# Ball screw linear actuator, sold without a motor

**Who and why**
- Builders of small assembly, test and inspection machines assemble each axis from loose rails, screws and bearings, and lose hours aligning them.
- They want a ready-aligned axis that bolts to a plate.

**Performance**
- Payload: 30 kg on a level axis
- Travel: 87 mm between end stops (75 mm working stroke, 6 mm spare at each end)
- Speed: at least 450 mm/s with the motor at 3,000 rpm
- Thrust: 680 N from no more than 1.2 N m at the input
- Load: 4,900 N down on the load face; 10,000 N static on the carriage; 1,780 N static thrust
- Repeatability: ±0.01 mm, without play

**Size and mass, without motor**
- At most 245 mm long, 95 mm wide and 55 mm high
- At most 2.1 kg

**Must fit**
- Machine plate: four M5 screws, 30 x 100 mm apart
- Customer's load: two M5 threads, 74 mm apart across the travel
- Servo with 40 mm flange: 30 mm pilot, four M4 on a 46 mm circle, 25 mm shaft; also four M3 on a 40 mm circle
- Coupling: 19 mm outside, 6 mm bore on our side
- Sensor bar, either side: two M2.5 threads, 100 mm apart, 14 mm above the base

**Use**
- Indoors and dry, with light dust and swarf falling from above
- Two shifts a day, reversing constantly
- Regreased through a 6 mm nozzle without opening the unit

**Business**
- 4,000 a year, middle of the market on price
- We mill, turn, grind, harden, weld, laser cut, bend and print in house. Regular suppliers cast, forge, mould plastics and rubber, extrude, stamp, sinter, cut gears and coat.

# The design

## What the numbers ask for

Speed and thrust together fix the screw's lead. 450 mm/s at 3,000 rpm (50 turns a second) needs at least 9 mm a turn. 680 N from 1.2 N m, at an assumed 90% efficiency, allows 2π × 1.2 × 0.9 / 680 = 10 mm at most. I take 10 mm.

The 30 kg payload weighs 294 N, so the hard case for the guide is the 10,000 N static load. The size limits then decide how guide, nut and frame share their space.

## One block that is carriage and nut

| Choice | Taken | Weighed | Why it loses |
|---|---|---|---|
| Frame and guide | U-shaped steel rail; one block inside is carriage and nut | Plate, two size 15 profile rails, separate nut | Two 34 mm carriages and a 28 mm nut make 96 mm, over the 95 allowed. Narrower rails fit, but leave three parts to align |
| Carriage | One short block | Two blocks | The second adds 46.5 mm: 266.5 mm overall, against 245 |
| Lead | 10 mm | 5 mm; 20 mm | 250 mm/s; 339 N |
| Thrust bearings | Motor end | Far end | The warm screw would grow toward the motor and push on the coupling |
| Nut's ball return | Under the screw | Over it | Only 4.5 mm of steel lies over the nut's groove; the tube alone is 4.1 mm high, without its clamp |

The return sets the height of the screw's axis: 6.5 mm to the bottom of the nut's groove, 6.5 mm for the return, 1 mm of air, into which the clamp's screw heads reach 0.25 mm, and an 8 mm rail floor make 22 mm.

The rail's length also adds up: 6 mm of buffer, 46.5 mm of carriage, 87 mm of travel, 5.5 mm of buffer and 5 mm for the bearing retainer make 150 mm.

## Four rows of balls in a U

Each side has two rows of 3 mm balls, 6 mm apart, bearing at 45°. Each circuit holds 25 balls, about nine of them loaded. They return through bores in the block and turn round in acetal end caps.

A downward load rests on the two upper rows: 10,000 / (18 × cos 45°) = 786 N a ball on average. The raceways' eased ends leave more on the middle balls; their peak is to be worked out. The contact lines of each side meet 22.3 mm from the middle, outside the rows, which helps in roll: 5,000 N × 44.6 mm = 223 N m.

The same load pushes each rail wall outward with 5,000 N. With the full 11 mm lever above the floor, the 9.9 mm wall sees 5,000 × 11 / (28.5 × 9.9² / 6) = 118 MPa, against 305 MPa yield for normalised C45. The 8 mm floor carries this bending too, and only 2.6 mm of it is left under the machine's screw heads, so its stress there is to be worked out and tested.

Balls graded in size give guide and nut a light preload, so neither has play.

## Screw, nut and thrust path

The screw is 10 mm across, with two starts and a root of 8.06 mm. The nut's thread is cut in the block itself. Its single circuit of 1.43 turns holds 36 balls of 2.381 mm, 19 of them loaded. At 1,780 N each carries 1,780 / (19 × cos 45° × cos 16.9°) = 138 N.

| Part of the drive | Demand | What it gives |
|---|---|---|
| 6 mm input stub | 1.2 N m | 16 × 1,200 / (π × 6³) = 28 MPa |
| Screw in compression | 1,780 N | Buckles at π² × 206,000 × 207 / 165² = 15 kN, taken as pinned |
| Two 8 x 22 x 7 angular contact bearings | 1,780 N | About 2.6 kN static, an estimate to confirm with the supplier |
| Four M3 retainer screws | 1,780 N | 445 N each |

The lock nut clamps the inner rings against a collar, whose hardening isn't in the model yet; the retainer clamps the outer rings. At the far end a 6 x 15 x 5 bearing floats, with 0.7 mm free toward the rail.

## Room for the customer's motor

The drive housing has a bay that is open above, so the coupling's screws can be reached with the cover on. A 19 mm coupling clears the bay's floor by 6 mm. The stub ends 1 mm short of a 25 mm motor shaft. The pilot is bored coaxial with the bearing bore within 0.03 mm.

There are no cables or hoses. Motor and sensors are the customer's, and the rail has threads for the sensor bar.

## Keeping dirt out and grease in

A fixed cover lies over the screw, and the table reaches round its edges. The stack is tight: table floor at 42.5 mm, cover from 44 to 46.5, its screw heads to 47.5 and the load face at 48.

Rubber wipers close both ends of the carriage, and side seals close the slots above the balls. The grease nipple faces a 7 mm hole in the end housing and is reached with the carriage at that end.

## Pieces and processes at 4,000 a year

| Pieces | Material | Process and what it asks |
|---|---|---|
| Rail | C45 | Milled from a U-section, raceways induction hardened and ground |
| Block | 16MnCr5 | Milled, thread cut soft, case hardened, ground true to that thread |
| Screw | Hardened shaft steel | Turned; grooves cut in hard bar, so no quench moves their lead |
| Both housings | Aluminium A380 | Die cast with draft and cored pockets; bores and faces machined |
| Retainer; collar, lock nut | C45 | Milled; turned |
| End caps, turn guides, return tube | Acetal | Injection moulded; the tube in two like halves, so its channel is open to the die |
| Buffers | TPU | Moulded, with a bead that snaps in |
| Wipers on seal plates | NBR on DC01 | Rubber moulded onto stamped plates |
| Side seals | NBR | Extruded, cut to length |
| Ball retainers, tube clamp | Spring steel 301 | Bent wire; stamped strip |
| Table; cover | 6061-T6; 6063-T6 | Milled; extruded. Both anodised |
| Thread pad; label | Brass; PET | Turned; die cut |

Balls, bearings, circlip, dowels, screws, plug and nipple are bought.

## Assembly and service

1. Lay the nut's balls in grease round a loading sleeve; fit the return tube, caps, wires and seals. Snap in the guide balls.
2. Slide the carriage into the rail and wind in the screw, which pushes the sleeve out. The wipers' lips centre their plates; only then tighten the plates.
3. Fit the collar and the drive housing with its bearings. Hold the screw by its flats and tighten the lock nut.
4. Fit the end housing, support bearing and circlip, then table and cover.

Each housing has two dowels, which enter ground holes in the rail with 0.02 mm of play, so the bearings line up without adjustment. The cover comes off at installation, to reach the base screws.

## Check against the brief

| Target | Verdict |
|---|---|
| 30 kg, level | Met for weight: 294 N puts 10 MPa on the table, which yields at 240. Offset loads to be tested |
| 87 mm travel | Met: 87 mm |
| 450 mm/s | Met by the lead: 500 mm/s. Heat over two shifts to be tested |
| 680 N from 1.2 N m | To be tested: it needs 90% efficiency, with no margin. If short, the lead must drop toward 9 mm |
| 4,900 N on the load face | Table met for a steady load, at 159 of 240 MPa yield: 2,450 N × 18.6 mm / (19 × 9.5² / 6). Table fatigue to be worked out; rail floor and rolling life to be tested |
| 10,000 N static | To be tested: the rail's wall sees 118 MPa, but its floor is weaker, and the balls carry 786 N on average |
| 1,780 N static thrust | To be tested at the nut's balls and the thrust bearings |
| ±0.01 mm, no play | To be tested |
| 245 x 95 x 55 mm | Met: 220 x 86 x 48 |
| 2.1 kg | Met: 1.85 kg by estimate, about 1.0 of it the rail |
| Plate, load, motor, coupling, sensor bar | Met: base holes 30 x 100 mm, load threads 74 mm apart, sensor threads 100 mm apart and 14 mm up, M4 on 46 mm, 6 mm stub. But on the M3 holes a 40 mm flange sits turned by 15° and reaches 20 × (cos 15° + sin 15°) − 22 = 2.5 mm below the base, so the plate must end before the motor |
| Regreasing | Met, at the far end of travel only |
| Falling dust and swarf | Cover and seals provided; to be tested |
| 4,000 a year | Processes suit it; machine hours to be worked out |
| Middle price | Not costed; due before release |

These weak spots stay open:
- The ball grooves are cut and polished, which is rougher than a ground thread. Noise, life and repeatability will show it; if they suffer, the grooves must be ground.
- One short block is weak in pitch and yaw. I estimate 44 N m static, so at rest 30 kg may hang no more than about 150 mm ahead of the carriage's middle. At 680 N of thrust its centre may stand only 44,000 / 680 = 65 mm above the screw. Ask the buyer where it lies; a higher one needs gentler starts.
- The cover stops only falling dirt; 13.5 mm stays open above each rail wall. The buyer has to rule out dirt from the side.
- The screw can be driven backward, so upright use needs a motor with a brake.

design.py (build123d, millimetres) builds the pieces and their assembly, and ends with product, the parts list, where each made piece names the folder of its shop programs. Its other words: bodies: what moves as one, the first standing still; joins: how the copies of a body hold; joints: a tree, each at 0 in the pose drawn; flexible: thin and springy; stops: copies that meet at the end of a range; couples: gears, screws, belts and cables; order: each copy with the way it comes from, and how far; show: about six seconds of the product at work; stands: false if it is held, hung or bolted down; mounted: what a wall, door or bench holds; yearly: how many are made in a year; spec: the ratings, loads, sizes and flows of such a product; lead: screwed in along its way; tools: tool points with their payload; tolerances: datums, sizes and fits that matter, by piece. Part 1 of 2:

FILE: design.py
"""Ball screw linear actuator, size 33: 150 mm rail, 10 mm lead, short block, cover and table; sold without a motor."""

import math

from build123d import *


# Threads: pitch, tap drill, clearance hole
METRIC = {2: (0.4, 1.6, 2.4), 2.5: (0.45, 2.05, 2.9), 3: (0.5, 2.5, 3.4), 4: (0.7, 3.3, 4.5), 5: (0.8, 4.2, 5.5)}
TAP_RUNOUT = 3  # pitches of drilled hole under a blind thread
LEAD_IN, THREAD_SINK = 0.3, 0.2

# Axis
AXIS_Z = 22
BLOCK_X = 29.25
STROKE = 87

# Rail
RAIL_L, RAIL_W, RAIL_H = 150, 60, 30.5
BODY_W = 59.6  # rail above its reference band, and both housings
BAND_H = 8
FLOOR_T, CHANNEL_W, FLOOR_R = 8, 39.8, 1
FOOT_CHAMFER, OUTER_CHAMFER, INNER_CHAMFER, END_CHAMFER = 1, 1.5, 3, 0.5
HOLE_XS = (25, 125)
BASE_M, BASE_HOLE_Y, BASE_CBORE_D, BASE_CBORE_H = 5, 15, 9.5, 5.4  # for ISO 4762 M5
SENSOR_Z, SENSOR_DEPTH = 14, 3.5
SENSOR_M = 2.5
JOINT_HOLES = [(y, z) for z in (12, 26.5) for y in (25, -25)]
JOINT_M, JOINT_SCREW_L, JOINT_GRIP, JOINT_DEPTH = 4, 12, 5.5, 8
DOWEL_D, DOWEL_L, DOWEL_SEAT, DOWEL_Y, DOWEL_Z = 3, 8, 4, 26, 19
DOWEL_PRESS_D, DOWEL_DRILL, REAM_RUNOUT = 2.97, 2.8, 0.5  # reamed in each housing, true to its bearing bore
DOWEL_SLIP_D, DOWEL_SLIP_DEPTH = 3.02, 4.5  # ground in the rail after hardening, true to its raceways

# Guide: four circuits of balls; heights are from the screw's axis
GUIDE_BALL, GUIDE_BALLS = 3, 25
ROW_Y, ROW_ZS = 19.3, (-3, -9)
RACE_R = 0.52 * GUIDE_BALL
RACE_SHIFT = (RACE_R - GUIDE_BALL / 2) / math.sqrt(2)  # the balls bear at 45 degrees without play; graded balls add 4 to 12 microns of preload
ENTRY, ENTRY_L = 0.25, 1  # lead-in at both ends of every raceway
CROWN, CROWN_L = 0.02, 4  # the block's raceways ease off toward their ends by more than the balls yield at the rated load
TURN_R, RETURN_D = 3.2, 3.3
TURN_Y = ROW_Y - TURN_R
RETURN_Y = TURN_Y - TURN_R
RETURN_BORES = [(y, z) for z in ROW_ZS for y in (RETURN_Y, -RETURN_Y)]

# Ball retainers: a wire along each loaded row, its hooks shut in between end caps and seal plates
WIRE_D, WIRE_GAP, WIRE_BEND, WIRE_PLAY = 0.5, 0.15, 1, 0.1
WIRE_Y = ROW_Y + GUIDE_BALL / 2 + WIRE_GAP + WIRE_D / 2
HOOK_Y, HOOK_L, HOOK_DEPTH = 18.2, 2.3, 0.7
RELIEF_W, RELIEF_Y = 1, 21.8  # the wire's room in the bottom of the rail's raceway

# Ball screw, right-handed, with two starts; the short nut's one circuit runs in either of them
SCREW_D, LEAD, STARTS, BALL_CIRCLE = 10, 10, 2, 10.5
NUT_BALL, NUT_BALLS, NUT_BORE = 2.381, 36, 10.6  # one ball's room is left free
NUT_TURNS = 1.43  # at this length the tangents at both ends of the loaded helix lie in one upright plane
ARCH_R, ARCH_FROM, ARCH_TO = 0.54 * NUT_BALL, 32, 60  # Gothic arch, between these angles from the root; beyond them the flanks are straight
ROOT_DEPTH = NUT_BALL / 2 + 0.03  # from the ball circle to the groove's flat root, which holds grease
ARCH_SHIFT = (ARCH_R - NUT_BALL / 2) / math.sqrt(2)  # each ball touches all four flanks at 45 degrees, and graded balls preload it
NUT_END_X = NUT_TURNS * LEAD / 2
LEAD_ANGLE = math.atan(LEAD / (math.pi * BALL_CIRCLE))

# Inner block
BLOCK_L, BLOCK_W, BLOCK_TOP, BLOCK_BOTTOM, BLOCK_CHAMFER = 28.5, 37.4, 11, -13, 0.3
TOP_HOLE_Y, TOP_M, TOP_DEPTH = 15, 5, 8
CAP_SCREWS = [(15.5, 3), (-15.5, 3), (0, -10.7)]
CAP_M, CAP_SCREW_L, CAP_DEPTH = 2, 12, 5
SPIGOTS, SPIGOT_D, SPIGOT_L, SPIGOT_HOLE, SPIGOT_PLAY = [(16, 7.5), (-16, 7.5)], 2, 1.5, 2, 0.15

# Return tube, under the block: two like halves, whose channel leaves the loaded helix along its tangents
MOUTH_Y, MOUTH_Z = (-BALL_CIRCLE / 2 * part(math.pi * NUT_TURNS) for part in (math.sin, math.cos))
MOUTH_X = math.hypot(NUT_END_X, MOUTH_Y)  # along the tube
TUBE_ANGLE = -math.degrees(math.atan2(MOUTH_Y, NUT_END_X))
LEG_SPLAY = math.acos(math.cos(LEAD_ANGLE) * MOUTH_Y / (BALL_CIRCLE / 2))
TUBE_BORE, TUBE_WALL, TUBE_BEND, TUBE_Z = 2.7, 0.7, 4.5, -9.5
TUBE_W, TUBE_EDGE_R, TUBE_PLAY = 5.2, 2, 0.1
TUBE_TOP, TUBE_BOTTOM = TUBE_Z + TUBE_BORE / 2 + TUBE_WALL, TUBE_Z - TUBE_BORE / 2 - TUBE_WALL
LEG_XS = (7.5, 10.7)  # centres of each leg's round ends
MOUTH_D, FUNNEL_D, FUNNEL_H = 3, 2, 1.6  # nut groove and channel both flare to the same circle, where the leg seats in the block
SCOOP_GAP, SCOOP_ANGLES = 0.15, (24, 80)  # a solid scoop fills the screw's groove over these angles past the mouth
PEG_X, PEG_Z, PEG_D, PEG_L, PEG_PLAY = 7.2, -5.8, 1.5, 1, 0.05
CLAMP_L, CLAMP_W, CLAMP_T, CLAMP_SCREW_Y, CLAMP_SCREW_L = 22, 6, 0.3, 8, 3
CLAMP_PLAY, CLAMP_HEAD = 0.5, (4, 1.6, 0.7)  # ISO 7045: across, high, rim
CLAMP_GRIP = 0.2  # the strip is sprung over the tube by this much, with about 30 N, and keeps its legs seated
CLAMP_Z = TUBE_BOTTOM + CLAMP_GRIP

# End caps, turn guides and seals
CAP_T, CAP_W, CAP_TOP, CAP_SHOULDER, CAP_R, CAP_BORE = 7, 39, 10.5, 0.3, 1.5, 11.4
LIP_R, LIP_START = 1.25, 2.4
GUIDE_R, GUIDE_L, GUIDE_PLAY = 2.5, 11, 0.05
GUIDE_Z = sum(ROW_ZS) / 2
GATE_ROOM, GATE_ROOM_W, GATE_ROOM_DEPTH = 0.5, 2, 1.3  # in the cap, past both ends of a turn guide's seat, for the stub of the guide's gate
CAP_FLOOR, CAP_ROOT_R = 1.5, 0.4
CAP_POCKETS = [(0, 8.2, 15, 2), (9.6, 1.7, 4.4, 4.6), (8.4, -4, 2.6, 4.4), (6.2, -9.6, 7, 4), (15.9, 7.6, 2.8, 3)]  # y, z, width, height
CAP_RECESS, CAP_RECESS_DEPTH = (14.2, GUIDE_Z, 5.4, 10), 1  # over the turns
PORT_Y, PORT_Z, PORT_M, PORT_ROOM, NIPPLE_SHANK, PLUG_L = 11.5, 7, 3, 5.8, 7, 6
# Grease goes from the port to the middle, and divides into like branches: each circuit gets 15% of a shot and the screw 40%
GREASE_W, GREASE_H = 1, 0.6
FEED_Z, BRANCH_Z, BRANCH_BEND_Y, BRANCH_Y, OUTLET_Y = 9.2, 7.5, 5, 9.5, 12.4
PLATE_T, PLATE_BORE = 1, 11.4
WIPER_T, WIPER_TOP, WIPER_HUB_D, WIPER_HOLE = 1, 6.2, 18, 4.4  # the screws' heads bear on bare steel
# The wiper's lips lean outward and bend as they bear, with 0.03 N/mm on the screw; all seals together drag under 20 N mm at a friction of 1
WIPER_REACH, WIPER_LIP_T, WIPER_LEAN = 2.6, 0.85, 12
WIPER_GRIP = 0.15  # the lips' tips are drawn this far into rail and screw
WIPER_GAP, NIB_T, TONGUE_R = 0.1, 1, 12  # the wiper passes clear of the floor with its counterbores, and of the wires' reliefs
SIDE_Z, SIDE_W, SIDE_DEPTH, SIDE_SQUEEZE, SIDE_LIP_Z, SIDE_LIP_T = 1.6, 1.2, 1, 0.1, 4.6, 0.35  # a side seal's groove in block and caps, and its lip's tip
PLATE_X = BLOCK_L / 2 + CAP_T
HOOK_X = PLATE_X - (WIRE_D + WIRE_PLAY) / 2
WIPER_X = PLATE_X + PLATE_T
STOP_X = WIPER_X + WIPER_T
MOULD_DRAFT = 1

# Bearings and shaft ends
FIXED_BORE, FIXED_SHOULDER, FIXED_SHIELD, FIXED_D, FIXED_W = 8, 12.5, 18, 22, 7  # angular contact bearing 708, seats j5 and H6
FREE_BORE, FREE_SHOULDER, FREE_SHIELD, FREE_D, FREE_W = 6, 8.9, 13, 15, 5  # deep groove bearing 696, seats j5 and H7
SHIELD_SET_BACK, RING_GAP = 0.3, 0.1
FIXED_X = RAIL_L + 1
FREE_X, FREE_FLOAT = -4.2, 0.7  # the support bearing floats in its bore
COLLAR_D, COLLAR_L, COLLAR_PLAY, COLLAR_HOLE = 12, 4, 0.02, 13  # collars are graded in length, to make up what the bearing pair lacks in width
THREAD_FROM, THREAD_TO = -1, FIXED_X - COLLAR_L
CLIP_GROOVE, CLIP_T, CLIP_PLAY, SHAFT_TAIL = 5.7, 0.7, 0.1, 1  # DIN 471 6
CLIP_BACK, CLIP_LUG, CLIP_EYE = 1.3, 2.7, 1.2
LOCK_X = FIXED_X + 2 * FIXED_W
LOCK_M, LOCK_PITCH, LOCK_D, LOCK_AF, LOCK_T, LOCK_TURN = 8, 1, 16, 13, 5, -35
NECK_L, NECK_RELIEF = 4, 1  # the nut's neck reaches the bearing, with its first turn bored out
LOCK_L = NECK_L + LOCK_T
SET_M, SET_L, PAD_D, PAD_T = 3, 3, 2.4, 1
SET_PLACE = Pos(NECK_L + LOCK_T / 2, 0, 0) * Rot(-45, 0, 0)
STUB_D, STUB_L, STUB_CHAMFER = 6, 8.5, 0.5  # 6 h7, for the coupling; it ends 1 short of a servo's 25 mm shaft
STUB_X = LOCK_X + LOCK_L + 0.5
CENTRE_DEPTH, CENTRE_ANGLE = 1.6, 60  # centre holes for grinding
FLATS_AF = 7  # a 7 mm spanner (ISO 691) holds the far end's neck against the lock nut's torque
RETAINER_W, RETAINER_H, RETAINER_T, RETAINER_R, RETAINER_GAP = 36, 26, 4.3, 3, 0.7  # the gap outlasts the bearings' width tolerance
RETAINER_HOLES = [(y, z) for y in (13.5, -13.5) for z in (8.5, -8.5)]
RETAINER_M, RETAINER_SCREW_L, RETAINER_DEPTH, SINK_D = 3, 10, 7, 6.8
RETAINER_X = RAIL_L - RETAINER_GAP - RETAINER_T
RETAINER_SPIGOT_D, RETAINER_SPIGOT_L = FIXED_D - 0.2, FIXED_X - RAIL_L + RETAINER_GAP
BUFFER_D, BUFFER_BORE, BUFFER_L = 17, 13, 8
BEAD_D, BEAD_L, UNDERCUT_D, UNDERCUT_W = 17.9, 0.9, 18, 1  # the buffer's bead snaps into an undercut
FAR_SEAT = BUFFER_L - (BLOCK_X - STOP_X)
RETAINER_SEAT = BLOCK_X + STROKE + STOP_X + BUFFER_L - RETAINER_X

# Drive housing; x is from the rail's end face
DRIVE_L, DRIVE_BOTTOM, HOUSING_TOP = 59, 1, 44
BEARING_BLOCK_L = 18.6
LEDGE_Z, RIB_Z, RIB_T, BAY_FLOOR_Z = 8, 18, 3.5, 6.5
FLANGE_X, FLANGE_W, FLANGE_TOP = 48.5, 42, 43
BOSS_XS, BOSS_Y, BOSS_D = (23.5, 43.5), 17.5, 5.5
MARK_X, MARK_Y, MARK_D, MARK_H = 54, -14, 5, 0.2  # left by an ejector pin
CAST_DRAFT, CORE_DRAFT, CAST_STOCK = 1, 2, 0.6
CAST_R, EDGE_R, SMALL_R, BOSS_BLEND, ROOT_BLEND, POCKET_R = 1.5, 0.8, 0.5, 1.1, 1, 2
JOINT_CBORE_D = 7.5
PILOT_D, PILOT_ZONE = 30, 0.03  # 30 H8, for a 40 mm servo flange; coaxial with the bearing bore within this zone
MOTOR_HOLES = [(4, 46, 45), (3, 40, 30)]  # thread, hole circle, first angle; four of each
MOTOR_DEPTH = 6.5
DRIVE_POCKETS = [(0, 37.8, 19.5, 7.4), (20.8, 36.8, 11.4, 9.5), (0, 6, 22, 6), (16.7, 7, 7, 8), (24.8, 5, 5, 4.6)]  # y, z, width, height
SIDE_POCKET = [(13.2, 16.3), (23, 16.3), (23, 20), (18.8, 28), (13.2, 28)]  # between the counterbores
SOLE_POCKETS, SOLE_DEPTH = [(20.5, 34, 11, 29)], 3.5  # y, x, width, length
DRIVE_POCKET_DEPTH, CORE_R, CORE_PIN_D = 14.5, 0.8, 4

# End housing
END_L, END_BOTTOM, NOTCH_W = 11, 3, 7.5
END_POCKETS = [(0, 37, 15, 8), (21.5, 37, 9, 7), (0, 8.3, 17, 5), (15, 14.5, 7, 17), (PORT_Y, AXIS_Z + PORT_Z, 5.5, 5.5)]  # y, z, width, height
END_POCKET_DEPTH = 8
FREE_DEPTH = END_L + FREE_X + FREE_FLOAT
GUN_HOLE = 7  # a grease gun's 6 mm nozzle reaches the nipple with the cover on

# Table
TABLE_W, TABLE_TOP, WING_W, TABLE_FLOOR_Z, TABLE_R, TABLE_EDGE = 86, 48, 11, 42.5, 3, 0.5
REGISTER_H, REGISTER_PLAY = 1, 0.2
TABLE_HOLE_Y, TABLE_DEPTH, TABLE_SCREW_L = 37, 10, 10
TABLE_SEAT_Z = AXIS_Z + BLOCK_TOP

# Cover and label
COVER_W, COVER_T, COVER_WEB, COVER_R = 62, 2.5, 1.3, 0.5
COVER_FROM, COVER_TO = -END_L, RAIL_L + 18
HEM_W, PAD_W = 4.5, 8.5
FLUTES, FLUTE_PITCH, FLUTE_W, FLUTE_H = 13, 3.1, 1.2, 0.3
COVER_SCREW_XS, COVER_SCREW_Y = (-END_L / 2, RAIL_L + 9), 12.5
COVER_M, COVER_SCREW_L, COVER_DEPTH = 3, 8, 6.5
COVER_HEAD = (7, 1, 0.4)  # across, high, rim; it stays 0.5 below the table's face
LABEL_X, LABEL_Z, LABEL_L, LABEL_H, LABEL_R, LABEL_T = 74, 18.3, 81, 18, 0.5, 0.2

FROM_ZERO, BELOW_ZERO = (Align.CENTER, Align.CENTER, Align.MIN), (Align.CENTER, Align.CENTER, Align.MAX)


def across(x, way=1):
    """The plane across the axis at x, with y and z as its axes; way = -1 faces the far end."""
    return Plane((x, 0, 0), x_dir=(0, way, 0), z_dir=(way, 0, 0))


def both(y, z):
    return [(y, z), (-y, z)]


def chamfered_hole(d, depth, by=LEAD_IN):
    Hole(d / 2, depth)
    Cone(d / 2, d / 2 + by, by, align=BELOW_ZERO, mode=Mode.SUBTRACT)


def tapped_hole(size, depth):
    """A blind thread at the present locations, with its tap drill running on below."""
    pitch, drill, _ = METRIC[size]
    chamfered_hole(size, depth, THREAD_SINK)
    Hole(drill / 2, depth + TAP_RUNOUT * pitch)


def drill_point(d, depth):
    with Locations((0, 0, -depth)):
        Cone(0, d / 2, 0.3 * d, align=BELOW_ZERO, mode=Mode.SUBTRACT)


def dowel_hole(d, depth):
    """Sized to depth, in a hole that is drilled a little deeper; the step stops a pressed dowel."""
    chamfered_hole(d, depth)
    Hole(DOWEL_DRILL / 2, depth + REAM_RUNOUT)
    drill_point(DOWEL_DRILL, depth + REAM_RUNOUT)


def buffer_seat(depth):
    chamfered_hole(BUFFER_D, depth)
    with Locations((0, 0, -depth)):
        Cylinder(UNDERCUT_D / 2, UNDERCUT_W, align=FROM_ZERO, mode=Mode.SUBTRACT)


def race_centres(way):
    """Centres of the four raceways, from the screw's axis: way = 1 in the block, -1 in the rail. Each side's contact lines meet outside the rows, for 220 N m of roll."""
    return [(side * (ROW_Y + way * RACE_SHIFT), z + way * up * RACE_SHIFT) for side in (1, -1) for z, up in zip(ROW_ZS, (-1, 1))]


def race_profile(start, end, crowned):
    """(x, radius) along a raceway, with its lead-ins."""
    half = [(0, ENTRY), (ENTRY_L, CROWN), (CROWN_L, 0)] if crowned else [(0, ENTRY), (ENTRY_L, 0)]
    return [(start + x, RACE_R + relief) for x, relief in half] + [(end - x, RACE_R + relief) for x, relief in half[::-1]]


def raceway(start, end, crowned):
    with BuildPart() as race:
        with BuildSketch(Plane.XZ):
            Polygon((start, 0), (end, 0), *race_profile(start, end, crowned)[::-1], align=None)
        revolve(axis=Axis.X)
    return race.part


def helix_point(x):
    """The ball centre in the nut's groove at x from the block's middle, where the groove passes under the screw."""
    angle = 2 * math.pi * x / LEAD
    return Vector(x, BALL_CIRCLE / 2 * math.sin(angle), -BALL_CIRCLE / 2 * math.cos(angle))


def arch_point(angle):
    """(depth from the ball circle, half width) of the ball groove's flank."""
    return tuple(ARCH_R * part(math.radians(angle)) - ARCH_SHIFT for part in (math.cos, math.sin))


def groove_turns(first_x, last_x, middle_x, way):
    """Single turns of the ball groove that cover first_x to last_x, in step with a block at middle_x: way = 1 in the nut, -1 in the screw."""
    path = Plane.YZ.location * Edge.make_helix(LEAD, LEAD, BALL_CIRCLE / 2)
    with BuildPart() as turn:
        with BuildSketch(Plane(path @ 0, x_dir=(0, way, 0), z_dir=path % 0)):
            (low, narrow), (high, wide), over = arch_point(ARCH_FROM), arch_point(ARCH_TO), (BALL_CIRCLE - SCREW_D) / 2
            slope = math.tan(math.radians(ARCH_TO))
            root, mouth = narrow - (ROOT_DEPTH - low) / slope, wide + (high + over) / slope
            with BuildLine():
                Polyline((low, narrow), (ROOT_DEPTH, root), (ROOT_DEPTH, -root), (low, -narrow))
                for side in (1, -1):
                    RadiusArc((low, side * narrow), (high, side * wide), -side * ARCH_R)
                Polyline((high, wide), (-over, mouth), (-over, -mouth), (high, -wide))
            make_face()
        sweep(path=path, is_frenet=True)
    start = middle_x + LEAD / 4
    first, last = math.floor((first_x - ARCH_R - start) / LEAD), math.ceil((last_x + ARCH_R - start) / LEAD)
    return [Pos(start + k * LEAD, 0, 0) * turn.part for k in range(first, last)]


def pocket_cores(plane, pockets, depth, draft, corner, root):
    """The steel that cores a list of pockets out of a face, on both sides of the middle."""
    with BuildPart() as cores:
        with BuildSketch(plane) as sketch:
            for y, z, width, height in pockets:
                with Locations(both(y, z) if y else (y, z)):
                    RectangleRounded(width, height, min(corner, 0.45 * min(width, height)))
        extrude(sketch.sketch, depth, dir=plane.z_dir, taper=draft)
        fillet(cores.edges().group_by(Axis(plane.origin, plane.z_dir))[-1], root)
    return cores.part


def make_rail():
    race = raceway(0, RAIL_L, crowned=False)
    with BuildPart() as rail:
        with BuildSketch(across(0)) as section:
            Polygon((0, 0), (RAIL_W / 2 - FOOT_CHAMFER, 0), (RAIL_W / 2, FOOT_CHAMFER), (RAIL_W / 2, BAND_H), (BODY_W / 2, BAND_H),
                    (BODY_W / 2, RAIL_H - OUTER_CHAMFER), (BODY_W / 2 - OUTER_CHAMFER, RAIL_H), (CHANNEL_W / 2 + INNER_CHAMFER, RAIL_H),
                    (CHANNEL_W / 2, RAIL_H - INNER_CHAMFER), (CHANNEL_W / 2, FLOOR_T), (0, FLOOR_T), align=None)
            fillet(section.vertices().sort_by_distance((CHANNEL_W / 2, FLOOR_T))[0], FLOOR_R)
            mirror(about=Plane.YZ)
            with Locations([(0, AXIS_Z + z) for z in ROW_ZS]):
                Rectangle(2 * RELIEF_Y, RELIEF_W, mode=Mode.SUBTRACT)
        extrude(amount=RAIL_L)
        with Locations([(0, y, AXIS_Z + z) for y, z in race_centres(-1)]):
            add(race, mode=Mode.SUBTRACT)
        # The outer corners are broken, and the walls lead the seals in
        for width, bottom in ((BODY_W, BAND_H), (CHANNEL_W, FLOOR_T + FLOOR_R)):
            with BuildSketch(Plane.XY.offset(bottom)):
                with Locations([(x, y) for x in (0, RAIL_L) for y in (width / 2, -width / 2)]):
                    RegularPolygon(END_CHAMFER, 4)
            extrude(amount=RAIL_H, mode=Mode.SUBTRACT)
        with Locations([(x, y, FLOOR_T + FLOOR_R) for x in HOLE_XS for y in (BASE_HOLE_Y, -BASE_HOLE_Y)]):
            Hole(BASE_CBORE_D / 2, BASE_CBORE_H + FLOOR_R)
            Hole(METRIC[BASE_M][2] / 2, FLOOR_T + FLOOR_R)
        with Locations([Plane((x, side * BODY_W / 2, SENSOR_Z), z_dir=(0, side, 0)) for x in HOLE_XS for side in (1, -1)]):
            tapped_hole(SENSOR_M, SENSOR_DEPTH)
        with Locations(across(0, -1), across(RAIL_L)):
            with Locations(JOINT_HOLES):
                tapped_hole(JOINT_M, JOINT_DEPTH)
            with Locations(both(DOWEL_Y, DOWEL_Z)):
                dowel_hole(DOWEL_SLIP_D, DOWEL_SLIP_DEPTH)
    return rail.part


def drive_housing_skin():
    """The outside of the drive housing as cast: drafted upward, with stock on both end faces."""
    base, over = Plane.XY.offset(DRIVE_BOTTOM), 5
    with BuildPart() as block:
        with BuildSketch(base):
            with Locations((BEARING_BLOCK_L, 0)):
                RectangleRounded(BEARING_BLOCK_L + over, BODY_W, CAST_R, align=(Align.MAX, Align.CENTER))
        extrude(amount=HOUSING_TOP - DRIVE_BOTTOM, taper=CAST_DRAFT)
        fillet(block.edges().group_by(Axis.Z)[-1], SMALL_R)
    with BuildPart() as ledge:
        with BuildSketch(base):
            with Locations((DRIVE_L / 2, 0)):
                Rectangle(DRIVE_L + 2 * over, BODY_W)
        extrude(amount=LEDGE_Z - DRIVE_BOTTOM, taper=CAST_DRAFT)
        fillet(ledge.edges().filter_by(Axis.X).group_by(Axis.Z)[-1], EDGE_R)
    lean = math.tan(math.radians(CAST_DRAFT))
    with BuildPart() as bracket:
        with BuildSketch(base):
            with Locations((DRIVE_L + over, 0)):
                Rectangle(DRIVE_L, FLANGE_W, align=(Align.MAX, Align.CENTER))
        extrude(amount=FLANGE_TOP - DRIVE_BOTTOM, taper=CAST_DRAFT)
        with BuildSketch(Plane.XZ) as bay:
            Polygon((0, RIB_Z), (FLANGE_X + lean * (RIB_Z - DRIVE_BOTTOM), RIB_Z), (FLANGE_X + lean * (FLANGE_TOP - DRIVE_BOTTOM), FLANGE_TOP), (0, FLANGE_TOP), align=None)
            fillet(bay.vertices().group_by(Axis.Y)[0].sort_by(Axis.X)[-1], CAST_R)
        extrude(amount=FLANGE_W, both=True, mode=Mode.SUBTRACT)
        fillet(bracket.edges().filter_by(Axis.X).group_by(Axis.Z)[-1], CAST_R)
        fillet(bracket.edges().filter_by(Axis.X).filter_by_position(Axis.Z, RIB_Z - 0.1, RIB_Z + 0.1), EDGE_R)
    # The trough for the coupling, between the ribs and their ejector bosses
    with BuildPart() as trough:
        with BuildSketch(Plane.XY.offset(RIB_Z + CAST_R)) as plan:
            with Locations((FLANGE_X, 0)):
                Rectangle(FLANGE_X - over, FLANGE_W - 2 * RIB_T, align=(Align.MAX, Align.CENTER))
            with Locations([(x, y) for x in BOSS_XS for y in (BOSS_Y, -BOSS_Y)]):
                Circle(BOSS_D / 2, mode=Mode.SUBTRACT)
            fillet(plan.vertices().group_by(Axis.Y)[0] + plan.vertices().group_by(Axis.Y)[-1], BOSS_BLEND)
        extrude(amount=BAY_FLOOR_Z - RIB_Z - CAST_R, taper=CORE_DRAFT)
        fillet(trough.edges().group_by(Axis.Z)[0], SMALL_R)
    with BuildPart() as casting:
        add([ledge.part, bracket.part])
        fillet([e for e in casting.edges().filter_by(Axis.X).filter_by_position(Axis.Z, LEDGE_Z - 0.1, LEDGE_Z + 0.1) if abs(e.center().Y) < FLANGE_W / 2], CAST_R)
        add(trough.part, mode=Mode.SUBTRACT)
        add(block.part)
        # Ledges, ribs and trough blend into the bearing block
        roots = casting.edges().filter_by_position(Axis.X, BEARING_BLOCK_L - lean * RIB_Z, BEARING_BLOCK_L).filter_by_position(Axis.Z, BAY_FLOOR_Z - 0.1, RIB_Z + 0.1)
        fillet(roots.filter_by_position(Axis.Y, 2 * CAST_R - BODY_W / 2, BODY_W / 2 - 2 * CAST_R), ROOT_BLEND)
        with Locations((MARK_X, MARK_Y, FLANGE_TOP)):
            Hole(MARK_D / 2, MARK_H)
        split(bisect_by=across(-CAST_STOCK), keep=Keep.TOP)
        split(bisect_by=across(DRIVE_L + CAST_STOCK), keep=Keep.BOTTOM)
    return casting.part


def drive_housing_sole():
    """What the lower die cores out from under the ribs."""
    return pocket_cores(Plane((0, 0, DRIVE_BOTTOM), x_dir=(0, -1, 0), z_dir=(0, 0, 1)), SOLE_POCKETS, SOLE_DEPTH, 2 * CORE_DRAFT, POCKET_R, CORE_R)


def drive_housing_cores():
    """What the two slides core out: pockets and bearing bore from the rail's side, pilot and motor holes from the other."""
    with BuildPart() as cores:
        with BuildSketch(across(-CAST_STOCK)) as side:
            Polygon(*SIDE_POCKET, align=None)
            fillet(side.vertices(), POCKET_R)
        extrude(amount=DRIVE_POCKET_DEPTH + CAST_STOCK, taper=CORE_DRAFT)
        fillet(cores.edges().group_by(Axis.X)[-1], CORE_R)
        mirror(about=Plane.XZ)
        add(pocket_cores(across(-CAST_STOCK), DRIVE_POCKETS, DRIVE_POCKET_DEPTH + CAST_STOCK, CORE_DRAFT, POCKET_R, CORE_R))
        with BuildSketch(across(-CAST_STOCK)):
            with Locations(JOINT_HOLES):
                Circle(CORE_PIN_D / 2)
        extrude(amount=DRIVE_POCKET_DEPTH, taper=CORE_DRAFT)
        with BuildSketch(across(-CAST_STOCK)):
            with Locations((0, AXIS_Z)):
                Circle(FIXED_D / 2 - CAST_STOCK / 2)
        extrude(amount=FIXED_X - RAIL_L + 2 * FIXED_W, taper=CORE_DRAFT)
        with BuildSketch(across(DRIVE_L + CAST_STOCK, -1)):
            with Locations((0, AXIS_Z)):
                Circle(PILOT_D / 2 - CAST_STOCK / 2)
        extrude(amount=DRIVE_L - FLANGE_X + CAST_STOCK + 0.5, taper=CORE_DRAFT)
        size, circle, first = MOTOR_HOLES[0]
        with BuildSketch(across(DRIVE_L + CAST_STOCK, -1)):
            with Locations((0, AXIS_Z)):
                with PolarLocations(circle / 2, 4, first):
                    Circle(METRIC[size][1] / 2 - 0.1)
        extrude(amount=MOTOR_DEPTH + 2, taper=CORE_DRAFT)
    return cores.part


def make_drive_housing():
    with BuildPart() as housing:
        add(drive_housing_skin())
        add(drive_housing_cores(), mode=Mode.SUBTRACT)
        add(drive_housing_sole(), mode=Mode.SUBTRACT)
        split(bisect_by=across(0), keep=Keep.TOP)
        split(bisect_by=across(DRIVE_L), keep=Keep.BOTTOM)
        with Locations(across(0, -1)):
            with Locations((0, AXIS_Z)):
                chamfered_hole(FIXED_D, FIXED_X - RAIL_L + 2 * FIXED_W)
                Hole(COLLAR_HOLE / 2, BEARING_BLOCK_L + 0.5)
                with Locations(RETAINER_HOLES):
                    tapped_hole(RETAINER_M, RETAINER_DEPTH)
            with Locations(JOINT_HOLES):
                Hole(METRIC[JOINT_M][2] / 2, BEARING_BLOCK_L)
            with Locations(both(DOWEL_Y, DOWEL_Z)):
                dowel_hole(DOWEL_PRESS_D, DOWEL_SEAT)
        with BuildSketch(across(JOINT_GRIP)):
            with Locations(JOINT_HOLES):
                Circle(JOINT_CBORE_D / 2)
        extrude(amount=BEARING_BLOCK_L, mode=Mode.SUBTRACT)
        with Locations(across(DRIVE_L)):
            with Locations((0, AXIS_Z)):
                chamfered_hole(PILOT_D, DRIVE_L - FLANGE_X + 0.5)
                for size, circle, first in MOTOR_HOLES:
                    with PolarLocations(circle / 2, 4, first):
                        tapped_hole(size, MOTOR_DEPTH)
        with Locations([(COVER_SCREW_XS[1] - RAIL_L, y, HOUSING_TOP) for y in (COVER_SCREW_Y, -COVER_SCREW_Y)]):
            tapped_hole(COVER_M, COVER_DEPTH)
    return housing.part


def end_housing_casting():
    """The end housing as it leaves the die, parted at its rail face."""
    with BuildPart() as casting:
        with BuildSketch(across(CAST_STOCK, -1)):
            with Locations((0, END_BOTTOM)):
                RectangleRounded(BODY_W, HOUSING_TOP - END_BOTTOM, CAST_R, align=(Align.CENTER, Align.MIN))
        extrude(amount=END_L + CAST_STOCK, taper=CAST_DRAFT)
        fillet(casting.edges().group_by(Axis.X)[0], SMALL_R)
        with BuildSketch(across(-JOINT_GRIP, -1)):
            with Locations([(y + math.copysign(NOTCH_W, y), z) for y, z in JOINT_HOLES]):
                SlotCenterToCenter(2 * NOTCH_W, NOTCH_W)
        extrude(amount=END_L - JOINT_GRIP, taper=-CORE_DRAFT, mode=Mode.SUBTRACT)
        with BuildSketch(across(-END_L)):
            with Locations((0, AXIS_Z)):
                Circle(FREE_D / 2 - CAST_STOCK / 2)
        extrude(amount=FREE_DEPTH - CAST_STOCK, taper=CORE_DRAFT, mode=Mode.SUBTRACT)
        add(end_housing_cores(), mode=Mode.SUBTRACT)
    return casting.part


def end_housing_cores():
    """What the die cores out from the rail's side."""
    with BuildPart() as cores:
        add(pocket_cores(across(CAST_STOCK, -1), END_POCKETS, END_POCKET_DEPTH + CAST_STOCK, CORE_DRAFT, POCKET_R, CORE_R))
        with BuildSketch(across(CAST_STOCK, -1)):
            with Locations((0, AXIS_Z)):
                Circle(BUFFER_BORE / 2 - CAST_STOCK / 2)
        extrude(amount=END_L - FREE_DEPTH + 2 * CAST_STOCK, taper=CORE_DRAFT)
    return cores.part


def make_end_housing():
    with BuildPart() as housing:
        add(end_housing_casting())
        split(bisect_by=across(0), keep=Keep.BOTTOM)
        with Locations(across(0)):
            with Locations((0, AXIS_Z)):
                buffer_seat(FAR_SEAT)
                Hole(BUFFER_BORE / 2)
            with Locations((-PORT_Y, AXIS_Z + PORT_Z)):
                Hole(GUN_HOLE / 2)
            with Locations(JOINT_HOLES):
                Hole(METRIC[JOINT_M][2] / 2)
            with Locations(both(DOWEL_Y, DOWEL_Z)):
                dowel_hole(DOWEL_PRESS_D, DOWEL_SEAT)
        with Locations(across(-END_L, -1)):
            with Locations((0, AXIS_Z)):
                chamfered_hole(FREE_D, FREE_DEPTH)
        with Locations([(COVER_SCREW_XS[0], y, HOUSING_TOP) for y in (COVER_SCREW_Y, -COVER_SCREW_Y)]):
            tapped_hole(COVER_M, COVER_DEPTH)
    return housing.part


def shaft_profile():
    """Half section of the screw shaft before its groove is cut: (x, radius) from the far end."""
    clip = FREE_X - FREE_W
    tail, end, c = clip - CLIP_T - SHAFT_TAIL, STUB_X + STUB_L, STUB_CHAMFER
    return [(tail, FREE_BORE / 2 - LEAD_IN), (tail + LEAD_IN, FREE_BORE / 2), (clip - CLIP_T - CLIP_PLAY, FREE_BORE / 2), (clip - CLIP_T - CLIP_PLAY, CLIP_GROOVE / 2),
            (clip, CLIP_GROOVE / 2), (clip, FREE_BORE / 2), (FREE_X, FREE_BORE / 2), (FREE_X, FIXED_BORE / 2), (THREAD_FROM, FIXED_BORE / 2),
            (THREAD_FROM + 1, SCREW_D / 2), (THREAD_TO, SCREW_D / 2), (THREAD_TO, FIXED_BORE / 2), (STUB_X - c, LOCK_M / 2), (STUB_X, LOCK_M / 2 - c),
            (STUB_X, STUB_D / 2), (end - c, STUB_D / 2), (end, STUB_D / 2 - c)]


def make_screw_shaft():
    profile = shaft_profile()
    turns = [turn for k in range(STARTS) for turn in groove_turns(THREAD_FROM, THREAD_TO, BLOCK_X + k * LEAD / STARTS, -1)]
    tail, end, mouth = profile[0][0], profile[-1][0], CENTRE_DEPTH * math.tan(math.radians(CENTRE_ANGLE / 2))
    with BuildPart() as shaft:
        with BuildSketch():
            Polygon((tail, mouth), (tail + CENTRE_DEPTH, 0), (end - CENTRE_DEPTH, 0), (end, mouth), *profile[::-1], align=None)
        revolve(axis=Axis.X)
        with BuildSketch(across(THREAD_FROM)):
            Rectangle(SCREW_D, SCREW_D)
            Rectangle(SCREW_D, FLATS_AF, mode=Mode.SUBTRACT)
        extrude(amount=FREE_X - THREAD_FROM, mode=Mode.SUBTRACT)
        for turn in turns:
            add(turn, mode=Mode.SUBTRACT)
    return shaft.part


def funnel_ends():
    """Centres of the wide and the narrow end of the funnel into the nut's groove, at the drive end."""
    rise = math.acos((MOUTH_Z + FUNNEL_H) / (BALL_CIRCLE / 2))
    return helix_point(NUT_END_X), helix_point(LEAD * (math.pi + rise) / (2 * math.pi))


def oblique_cone(wide, narrow, narrow_d):
    """The flare at a mouth of the ball return, between level circles."""
    with BuildPart() as cone:
        for centre, d in ((wide, MOUTH_D), (narrow, narrow_d)):
            with BuildSketch(Plane(centre)):
                Circle(d / 2)
        loft(ruled=True)
    return cone.part


def make_inner_block():
    turns, race = groove_turns(-BLOCK_L / 2, BLOCK_L / 2, 0, 1), raceway(-BLOCK_L / 2, BLOCK_L / 2, crowned=True)
    funnel = oblique_cone(*funnel_ends(), FUNNEL_D)
    with BuildPart() as block:
        with BuildSketch(across(0)) as section:
            with Locations((0, BLOCK_BOTTOM)):
                Rectangle(BLOCK_W, BLOCK_TOP - BLOCK_BOTTOM, align=(Align.CENTER, Align.MIN))
            chamfer(section.vertices(), BLOCK_CHAMFER)
            with Locations(both(BLOCK_W / 2, SIDE_Z)):
                Rectangle(2 * SIDE_DEPTH, SIDE_W, mode=Mode.SUBTRACT)
            Circle(NUT_BORE / 2, mode=Mode.SUBTRACT)
        extrude(amount=BLOCK_L / 2, both=True)
        with Locations([(0, y, z) for y, z in race_centres(1)]):
            add(race, mode=Mode.SUBTRACT)
        for turn in turns:
            add(turn, mode=Mode.SUBTRACT)
        with Locations([(0, y, BLOCK_TOP) for y in (TOP_HOLE_Y, -TOP_HOLE_Y)]):
            tapped_hole(TOP_M, TOP_DEPTH)
        with Locations(across(BLOCK_L / 2), across(-BLOCK_L / 2, -1)):
            with Locations(CAP_SCREWS):
                tapped_hole(CAP_M, CAP_DEPTH)
            with Locations(SPIGOTS):
                chamfered_hole(SPIGOT_D, SPIGOT_HOLE)
            with Locations(RETURN_BORES):
                chamfered_hole(RETURN_D, BLOCK_L / 2 + 1, THREAD_SINK)
        # Recess for the return tube and its clamp
        under = Plane.XY.offset(BLOCK_BOTTOM)
        with BuildSketch(under):
            SlotCenterToCenter(2 * LEG_XS[1], TUBE_W + TUBE_PLAY, rotation=TUBE_ANGLE)
        extrude(amount=TUBE_TOP + TUBE_PLAY - BLOCK_BOTTOM, mode=Mode.SUBTRACT)
        with BuildSketch(under):
            with PolarLocations(sum(LEG_XS) / 2, 2, TUBE_ANGLE):
                SlotCenterToCenter(LEG_XS[1] - LEG_XS[0], TUBE_W + TUBE_PLAY)
        extrude(amount=MOUTH_Z - BLOCK_BOTTOM, mode=Mode.SUBTRACT)
        with PolarLocations(0, 2):
            add(funnel, mode=Mode.SUBTRACT)
        with BuildSketch(under):
            SlotOverall(CLAMP_L + CLAMP_PLAY, CLAMP_W + CLAMP_PLAY, rotation=90)
        extrude(amount=CLAMP_Z - BLOCK_BOTTOM, mode=Mode.SUBTRACT)
        with Locations([Plane((0, y, CLAMP_Z), z_dir=(0, 0, -1)) for y in (CLAMP_SCREW_Y, -CLAMP_SCREW_Y)]):
            tapped_hole(CAP_M, CAP_DEPTH)
    return block.part


def leg_point(z, side=1):
    """The centre of the return channel's leg at height z; the tube lies along x."""
    return Vector(side * (MOUTH_X + (MOUTH_Z - z) * math.tan(LEG_SPLAY)), 0, z)


def tube_path(top):
    """Centre line of the return channel, from one leg at height top to the other."""
    with BuildLine() as path:
        FilletPolyline(leg_point(top), leg_point(TUBE_Z), leg_point(TUBE_Z, -1), leg_point(top, -1), radius=TUBE_BEND)
    return path.wire()


def tube_channel():
    path = tube_path(MOUTH_Z + 1)
    flare = oblique_cone(leg_point(MOUTH_Z), leg_point(MOUTH_Z - FUNNEL_H), TUBE_BORE - TUBE_PLAY)
    with BuildPart() as channel:
        with BuildSketch(Plane(path @ 0, x_dir=(0, -1, 0), z_dir=path % 0)):
            Circle(TUBE_BORE / 2)
        sweep(path=path)
        with PolarLocations(0, 2):
            add(flare)
    return channel.part


def screw_room():
    """What the return tube leaves free for the screw, less a scoop behind each mouth."""
    first, last = SCOOP_ANGLES
    groove = Edge.make_three_point_arc(*[helix_point(NUT_END_X + LEAD * angle / 360) for angle in (first, (first + last) / 2, last)])
    with BuildPart() as scoop:
        with BuildSketch(Plane(groove @ 0, x_dir=(groove @ 0) - groove.arc_center, z_dir=groove % 0)):
            Circle(NUT_BALL / 2 - SCOOP_GAP)
        sweep(path=groove)
    with BuildPart() as room:
        with BuildSketch(across(0)):
            Circle(SCREW_D / 2 + SCOOP_GAP)
            Rectangle(SCREW_D + 2 * SCOOP_GAP, SCREW_D, align=(Align.CENTER, Align.MIN))
        extrude(amount=BLOCK_L, both=True)
        with PolarLocations(0, 2):
            add(scoop.part, mode=Mode.SUBTRACT)
    return room.part.rotate(Axis.Z, -TUBE_ANGLE)


def tube_blank():
    """The outside of the whole return tube."""
    with BuildPart() as blank:
        with BuildSketch(Plane.XY.offset(TUBE_BOTTOM)):
            SlotCenterToCenter(2 * LEG_XS[1], TUBE_W)
        extrude(amount=TUBE_TOP - TUBE_BOTTOM)
        with BuildSketch(Plane.XY.offset(TUBE_TOP)):
            with PolarLocations(sum(LEG_XS) / 2, 2):
                SlotCenterToCenter(LEG_XS[1] - LEG_XS[0], TUBE_W)
        extrude(amount=MOUTH_Z - TUBE_TOP)
        fillet(blank.edges().group_by(Axis.Z)[0], TUBE_EDGE_R)
        chamfer(blank.edges().group_by(Axis.Z)[-1], LEAD_IN)
    return blank.part


def make_return_tube():
    """One half, parted along the channel, which is moulded to size; its peg enters the other half's hole."""
    blank, channel, room = tube_blank(), tube_channel(), screw_room()
    with BuildPart() as tube:
        add(blank)
        add(channel, mode=Mode.SUBTRACT)
        add(room, mode=Mode.SUBTRACT)
        split(bisect_by=Plane.XZ, keep=Keep.BOTTOM)
        with BuildSketch(Plane.XZ):
            with Locations((PEG_X, PEG_Z)):
                Circle(PEG_D / 2)
        extrude(amount=PEG_L)
        chamfer(tube.edges().sort_by(Axis.Y)[0], LEAD_IN)
        with Locations(Plane.XZ):
            with Locations((-PEG_X, PEG_Z)):
                Hole((PEG_D + PEG_PLAY) / 2, PEG_L + LEAD_IN)
    return tube.part


def make_tube_clamp():
    with BuildPart() as clamp:
        with BuildSketch():
            SlotOverall(CLAMP_L, CLAMP_W, rotation=90)
            with Locations((0, CLAMP_SCREW_Y), (0, -CLAMP_SCREW_Y)):
                Circle(METRIC[CAP_M][2] / 2, mode=Mode.SUBTRACT)
        extrude(amount=CLAMP_T)
    return clamp.part


def end_cap_hollows():
    """What the mould cores out of the cap's outer face."""
    with BuildPart() as hollows:
        add(pocket_cores(across(CAP_T, -1), CAP_POCKETS, CAP_T - CAP_FLOOR, MOULD_DRAFT, CAP_R, CAP_ROOT_R))
        with BuildSketch(across(CAP_T)):
            with Locations((-PORT_Y, PORT_Z)):
                Circle(PORT_M / 2)
        extrude(amount=CAP_FLOOR - CAP_T, taper=MOULD_DRAFT)
        add(pocket_cores(across(CAP_T, -1), [CAP_RECESS], CAP_RECESS_DEPTH, MOULD_DRAFT, 1, CAP_ROOT_R))
        # The bore and the screw holes narrow toward the block
        with BuildSketch(across(0)):
            Circle(CAP_BORE / 2)
            with Locations(CAP_SCREWS):
                Circle(METRIC[CAP_M][2] / 2)
        extrude(amount=CAP_T, taper=-MOULD_DRAFT / 2)
        # Grooves for the hooks of the retaining wires
        with BuildSketch(across(CAP_T)):
            span, half = ROW_ZS[0] - ROW_ZS[1], (WIRE_D + WIRE_PLAY) / 2
            with Locations(both(HOOK_Y + span / 2, GUIDE_Z)):
                RectangleRounded(span + 2 * half, span + 2 * half, WIRE_BEND + half)
                RectangleRounded(span - 2 * half, span - 2 * half, WIRE_BEND - half, mode=Mode.SUBTRACT)
            Rectangle(2 * WIRE_Y, CAP_W, mode=Mode.INTERSECT)
        extrude(amount=-HOOK_DEPTH)
    return hollows.part


def grease_ducts():
    """Centre lines of the grooves in the cap's inner face, as (y, z): the feed, then each side's branch and outlets."""
    ducts = [[(PORT_Y, PORT_Z), (PORT_Y + PORT_Z - FEED_Z, FEED_Z), (0, FEED_Z), (0, BRANCH_Z)]]
    branch = [(0, BRANCH_Z), (BRANCH_BEND_Y, BRANCH_Z), (BRANCH_Y, BRANCH_Z + BRANCH_BEND_Y - BRANCH_Y), (BRANCH_Y, GUIDE_Z), (OUTLET_Y, GUIDE_Z)]
    to_rows, to_screw = [(OUTLET_Y, z) for z in ROW_ZS], [(BRANCH_Y, GUIDE_Z), (BRANCH_Y / 3, GUIDE_Z / 3)]
    return ducts + [[(side * y, z) for y, z in duct] for side in (1, -1) for duct in (branch, to_rows, to_screw)]


def end_cap_moulding():
    """The end cap before its grease port is tapped; its face on the block is x = 0."""
    with BuildPart() as channel:
        with BuildSketch(Plane.YZ):
            Rectangle(TURN_R, RETURN_D, align=(Align.MIN, Align.CENTER))
            with Locations((TURN_R, 0)):
                Circle(RETURN_D / 2)
        revolve(axis=Axis.Z)
    with BuildPart() as cap:
        for width, top in ((CAP_W, CAP_SHOULDER), (BLOCK_W, CAP_TOP)):
            with BuildSketch(across(CAP_T)):
                with Locations((0, BLOCK_BOTTOM)):
                    RectangleRounded(width, top - BLOCK_BOTTOM, CAP_R, align=(Align.CENTER, Align.MIN))
            extrude(amount=-CAP_T, taper=MOULD_DRAFT)
        # Grooves for the side seals
        with BuildSketch(across(0)):
            with Locations(both(BLOCK_W / 2, SIDE_Z)):
                Rectangle(2 * SIDE_DEPTH + SIDE_SQUEEZE, SIDE_W + SIDE_SQUEEZE)
        extrude(amount=CAP_T, taper=MOULD_DRAFT / 2, mode=Mode.SUBTRACT)
        # Lips that scoop the balls out of the rail's raceways
        with BuildSketch(across(CAP_T)):
            with Locations([spot for z in ROW_ZS for spot in both(ROW_Y, z)]):
                Circle(LIP_R)
        extrude(amount=LIP_START - CAP_T, taper=MOULD_DRAFT)
        with Locations([(0, y, z) for row in ROW_ZS for y, z in both(TURN_Y, row)]):
            add(channel.part, mode=Mode.SUBTRACT)
        with Locations([(0, y, z) for y, z in both(TURN_Y, GUIDE_Z)]):
            Cylinder(GUIDE_R + GUIDE_PLAY, GUIDE_L + 2 * GUIDE_PLAY, mode=Mode.SUBTRACT)
            Box(2 * GATE_ROOM_DEPTH, GATE_ROOM_W, GUIDE_L + 2 * (GUIDE_PLAY + GATE_ROOM), mode=Mode.SUBTRACT)
        with BuildSketch(across(0)):
            for duct in grease_ducts():
                for start, end in zip(duct, duct[1:]):
                    SlotCenterPoint((Vector(start) + Vector(end)) / 2, end, GREASE_W)
        extrude(amount=GREASE_H, mode=Mode.SUBTRACT)
        with Locations(across(CAP_T)):
            with Locations((PORT_Y, PORT_Z)):
                Hole(METRIC[PORT_M][1] / 2)
        with BuildSketch(across(0)):
            with Locations(SPIGOTS):
                Circle((SPIGOT_D - SPIGOT_PLAY) / 2)
        extrude(amount=-SPIGOT_L)
        chamfer(cap.edges().group_by(Axis.X)[0], LEAD_IN)
        add(end_cap_hollows(), mode=Mode.SUBTRACT)
    return cap.part


def make_end_cap():
    with BuildPart() as cap:
        add(end_cap_moulding())
        with Locations(across(CAP_T)):
            with Locations((PORT_Y, PORT_Z)):
                Hole(PORT_M / 2)
    return cap.part


def make_turn_guide():
    with BuildPart() as guide:
        with BuildSketch(Plane.YZ):
            Rectangle(GUIDE_R, GUIDE_L, align=(Align.MIN, Align.CENTER))
            with Locations([(TURN_R, z - GUIDE_Z) for z in ROW_ZS]):
                Circle(RETURN_D / 2, mode=Mode.SUBTRACT)
        revolve(axis=Axis.Z, revolution_arc=-180)
    return guide.part


def seal_holes():
    """Holes through the seal plate: (y, z, diameter)."""
    return [(y, z, METRIC[CAP_M][2]) for y, z in CAP_SCREWS] + [(PORT_Y, PORT_Z, METRIC[PORT_M][2])]


def make_ball_retainer():
    """Lies along the outside of a loaded row; the balls snap in past it."""
    hook = [(HOOK_X, HOOK_Y, HOOK_L), (HOOK_X, HOOK_Y, 0), (HOOK_X, WIRE_Y, 0)]
    with BuildPart() as wire:
        with BuildLine() as path:
            FilletPolyline(*hook, *[(-x, y, z) for x, y, z in hook[::-1]], radius=WIRE_BEND)
        with BuildSketch(Plane(hook[0])):
            Circle(WIRE_D / 2)
        sweep(path=path.wire())
    return wire.part


def side_seal_section():
    """Corners of the side seal, as (y, z): a root that is squeezed into its groove, and a lip that leans up against the rail's wall."""
    face, tip = BLOCK_W / 2, CHANNEL_W / 2 + WIPER_GRIP
    low, high = (SIDE_Z + side * (SIDE_W + SIDE_SQUEEZE) / 2 for side in (-1, 1))
    return [(face - SIDE_DEPTH, low), (face + SIDE_LIP_T / 2, low), (tip, SIDE_LIP_Z), (tip - SIDE_LIP_T, SIDE_LIP_Z + SIDE_LIP_T / 2), (face, high), (face - SIDE_DEPTH, high)]


def make_side_seal():
    with BuildPart() as seal:
        with BuildSketch(across(0)):
            Polygon(*side_seal_section(), align=None)
        extrude(amount=WIPER_X, both=True)
    return seal.part


def lip_gap(x, back):
    """How far a wiper lip's bearing side, or its back, stands off from what it wipes, at x from the seal plate."""
    return (WIPER_REACH - x) * math.tan(math.radians(WIPER_LEAN)) - WIPER_GRIP + back * WIPER_LIP_T


def rail_lip(start, back):
    """All that lies inside the wall lips' bearing side, or inside their back, from start to their tips."""
    root, tip = lip_gap(start, back), lip_gap(WIPER_REACH, back)
    with BuildPart() as inside:
        with BuildSketch():
            Polygon((start, root - CHANNEL_W / 2), (WIPER_REACH, tip - CHANNEL_W / 2), (WIPER_REACH, CHANNEL_W / 2 - tip), (start, CHANNEL_W / 2 - root), align=None)
        extrude(amount=AXIS_Z, both=True)
        with Locations(across(start)):
            with Locations(race_centres(-1)):
                Cone(RACE_R - root, RACE_R - tip, WIPER_REACH - start, align=FROM_ZERO)
    return inside.part


def screw_lip(start, back):
    """The same for the lip round the screw, which twists with it and has a tongue in each groove."""
    count = 2 + round(2 * (WIPER_REACH - start))
    with BuildPart() as inside:
        for x in (start + (WIPER_REACH - start) * k / (count - 1) for k in range(count)):
            gap = lip_gap(x, back)
            crest, root, arc = SCREW_D / 2 + gap, BALL_CIRCLE / 2 - ROOT_DEPTH + gap, TONGUE_R + gap
            high = (arc**2 - crest**2 - (arc - root) ** 2) / (2 * (arc - root))
            wide = math.sqrt(crest**2 - high**2)
            with BuildSketch(across(x) * Rot(0, 0, 360 * (WIPER_X + x) / LEAD)):
                with BuildLine():
                    for side in (1, -1):
                        ThreePointArc((side * wide, side * high), (0, side * root), (-side * wide, side * high))
                        ThreePointArc((side * wide, -side * high), (side * crest, 0), (side * wide, side * high))
                make_face()
        loft()
    return inside.part

def wiper_blank():
    """The wiper as thick as its lips reach, before it is hollowed between them."""
    bottom, walls, bore = FLOOR_T - AXIS_Z + WIPER_GAP, rail_lip(0, False), screw_lip(0, False)
    with BuildPart() as blank:
        with BuildSketch(across(0)):
            with Locations((0, bottom)):
                RectangleRounded(CHANNEL_W + 3 * WIPER_GRIP, WIPER_TOP - bottom, CAP_R, align=(Align.CENTER, Align.MIN))
            with Locations(race_centres(-1)):
                Circle(RACE_R + 2 * WIPER_GRIP)
            Circle(WIPER_HUB_D / 2)
        extrude(amount=WIPER_REACH)
        add(walls, mode=Mode.INTERSECT)
        # Nibs close the reliefs for the retaining wires
        with BuildSketch(across(WIPER_REACH)):
            with Locations([(0, z) for z in ROW_ZS]):
                Rectangle(2 * (RELIEF_Y - WIPER_GAP), RELIEF_W - 2 * WIPER_GAP)
        extrude(amount=-NIB_T)
        add(bore, mode=Mode.SUBTRACT)
        with Locations(across(WIPER_REACH)):
            with Locations(CAP_SCREWS):
                Hole(WIPER_HOLE / 2)
            with Locations((PORT_Y, PORT_Z)):
                Hole(PORT_ROOM / 2)
    return blank.part


def wiper_hollow():
    return rail_lip(WIPER_T, True) - screw_lip(WIPER_T, True)


def make_wiper():
    """Rubber on the plate's outer face, with lips on the rail's walls and raceways, and on the screw's crest and grooves."""
    blank, hollow = wiper_blank(), wiper_hollow()
    with BuildPart() as wiper:
        add(blank)
        add(hollow, mode=Mode.SUBTRACT)
    return wiper.part


def make_seal_plate():
    with BuildPart() as plate:
        with BuildSketch(across(0)):
            with Locations((0, BLOCK_BOTTOM)):
                RectangleRounded(BLOCK_W, CAP_TOP - BLOCK_BOTTOM, CAP_R, align=(Align.CENTER, Align.MIN))
            Circle(PLATE_BORE / 2, mode=Mode.SUBTRACT)
            with Locations(both(BLOCK_W / 2, SIDE_Z)):
                Rectangle(2 * SIDE_DEPTH, SIDE_W, mode=Mode.SUBTRACT)
            for y, z, d in seal_holes():
                with Locations((y, z)):
                    Circle(d / 2, mode=Mode.SUBTRACT)
        extrude(amount=PLATE_T)
    return plate.part


def make_retainer():
    with BuildPart() as retainer:
        with BuildSketch(across(0)):
            RectangleRounded(RETAINER_W, RETAINER_H, RETAINER_R)
        extrude(amount=RETAINER_T)
        with BuildSketch(across(RETAINER_T)):
            Circle(RETAINER_SPIGOT_D / 2)
        extrude(amount=RETAINER_SPIGOT_L)
        chamfer(retainer.edges().group_by(Axis.X)[-1], LEAD_IN)
        with Locations(across(0, -1)):
            Hole(COLLAR_HOLE / 2)
            buffer_seat(RETAINER_SEAT)
            with Locations(RETAINER_HOLES):
                CounterSinkHole(METRIC[RETAINER_M][2] / 2, SINK_D / 2, counter_sink_angle=90)
    return retainer.part


def make_collar():
    with BuildPart() as collar:
        with BuildSketch(across(0)):
            Circle(COLLAR_D / 2)
            Circle((FIXED_BORE + COLLAR_PLAY) / 2, mode=Mode.SUBTRACT)
        extrude(amount=COLLAR_L)
        chamfer(collar.edges().filter_by(GeomType.CIRCLE), LEAD_IN)
    return collar.part


def make_lock_nut():
    """Square nut with turned corners and a neck; the set screw sits in one of the corners."""
    with BuildPart() as nut:
        with BuildSketch(across(NECK_L)):
            Circle(LOCK_D / 2)
        extrude(amount=LOCK_T)
        chamfer(nut.edges().filter_by(GeomType.CIRCLE), LEAD_IN)
        with BuildSketch(across(NECK_L)):
            Rectangle(LOCK_AF, LOCK_AF)
        extrude(amount=LOCK_T, mode=Mode.INTERSECT)
        with BuildSketch(across(0)):
            Circle(COLLAR_D / 2)
        extrude(amount=NECK_L)
        chamfer(nut.edges().group_by(Axis.X)[0], LEAD_IN)
        with Locations(across(LOCK_L)):
            chamfered_hole(LOCK_M, LOCK_L, THREAD_SINK)
        with Locations(across(0, -1)):
            Hole(LOCK_M / 2 + THREAD_SINK, NECK_RELIEF)
        with Locations(SET_PLACE * Pos(0, 0, LOCK_D / 2)):
            Hole(SET_M / 2, LOCK_D / 2)
    return nut.part


def make_thread_pad():
    with BuildPart() as pad:
        Cylinder(PAD_D / 2, PAD_T, align=FROM_ZERO)
    return pad.part


def make_buffer():
    with BuildPart() as buffer:
        with BuildSketch(across(0)):
            Circle(BUFFER_D / 2)
        extrude(amount=BUFFER_L - BEAD_L)
        with BuildSketch(across(BUFFER_L)):
            Circle(BEAD_D / 2)
        extrude(amount=-BEAD_L)
        chamfer(buffer.edges().sort_by(Axis.X)[-1], BEAD_L / 2)
        with Locations(across(BUFFER_L)):
            Hole(BUFFER_BORE / 2)
    return buffer.part


def make_table():
    inner, bottom = TABLE_W / 2 - WING_W, -REGISTER_H
    top, floor, register = TABLE_TOP - TABLE_SEAT_Z, TABLE_FLOOR_Z - TABLE_SEAT_Z, (BLOCK_W + REGISTER_PLAY) / 2
    with BuildPart() as table:
        with BuildSketch(across(0)) as section:
            Polygon((0, 0), (register, 0), (register, bottom), (TABLE_W / 2, bottom), (TABLE_W / 2, top), (inner, top), (inner, floor), (0, floor), align=None)
            fillet(section.vertices().sort_by_distance((TABLE_W / 2, bottom))[0], TABLE_R)
            chamfer(section.vertices().group_by(Axis.Y)[-1], TABLE_EDGE)
            mirror(about=Plane.YZ)
        extrude(amount=BLOCK_L / 2, both=True)
        with Locations([(0, y, floor) for y in (TOP_HOLE_Y, -TOP_HOLE_Y)]):
            CounterBoreHole(METRIC[TOP_M][2] / 2, BASE_CBORE_D / 2, BASE_CBORE_H)
        with Locations([(0, y, top) for y in (TABLE_HOLE_Y, -TABLE_HOLE_Y)]):
            tapped_hole(TOP_M, TABLE_DEPTH)
    return table.part


def cover_section():
    """Corners of the cover's extruded section, as (y, z)."""
    edge, web = COVER_W / 2, COVER_T - COVER_WEB
    pad_in, pad_out = COVER_SCREW_Y - PAD_W / 2, COVER_SCREW_Y + PAD_W / 2
    half = [(pad_in, web), (pad_in, 0), (pad_out, 0), (pad_out, web), (edge - HEM_W, web), (edge - HEM_W, 0), (edge, 0), (edge, COVER_T - COVER_R), (edge - COVER_R, COVER_T)]
    middles = [((FLUTES - 1) / 2 - k) * FLUTE_PITCH for k in range(FLUTES)]
    flutes = [corner for y in middles for corner in ((y + FLUTE_W / 2, COVER_T), (y, COVER_T - FLUTE_H), (y - FLUTE_W / 2, COVER_T))]
    return half + flutes + [(-y, z) for y, z in half[::-1]]


def make_cover():
    with BuildPart() as cover:
        with BuildSketch(across(COVER_FROM)):
            Polygon(*cover_section(), align=None)
        extrude(amount=COVER_TO - COVER_FROM)
        with Locations([(x, y, COVER_T) for x in COVER_SCREW_XS for y in (COVER_SCREW_Y, -COVER_SCREW_Y)]):
            Hole(METRIC[COVER_M][2] / 2)
    return cover.part


def make_label():
    with BuildPart() as label:
        with BuildSketch():
            RectangleRounded(LABEL_L, LABEL_H, LABEL_R)
        extrude(amount=LABEL_T)
    return label.part


# Bought parts


def make_ball(d):
    with BuildPart() as ball:
        Sphere(d / 2)
    return ball.part


def make_cap_screw(d, length):
    """ISO 4762."""
    head, key = {2: (3.8, 1.5), 3: (5.5, 2.5), 4: (7, 3), 5: (8.5, 4)}[d]
    with BuildPart() as screw:
        Cylinder(head / 2, d, align=FROM_ZERO)
        chamfer(screw.edges().sort_by(Axis.Z)[-1], d / 10)
        with Locations((0, 0, -length)):
            Cylinder(d / 2, length, align=FROM_ZERO)
        with BuildSketch(Plane.XY.offset(d)):
            RegularPolygon(key / 2, 6, major_radius=False)
        extrude(amount=-d / 2, mode=Mode.SUBTRACT)
    return screw.part


def make_countersunk_screw(d, length):
    """ISO 10642."""
    head = 2.24 * d
    with BuildPart() as screw:
        with BuildSketch(Plane.XZ):
            Polygon((0, 0), (0, -length), (d / 2, -length), (d / 2, (d - head) / 2), (head / 2, 0), align=None)
        revolve(axis=Axis.Z)
        with BuildSketch():
            RegularPolygon(d / 3, 6, major_radius=False)
        extrude(amount=-d / 2, mode=Mode.SUBTRACT)
    return screw.part
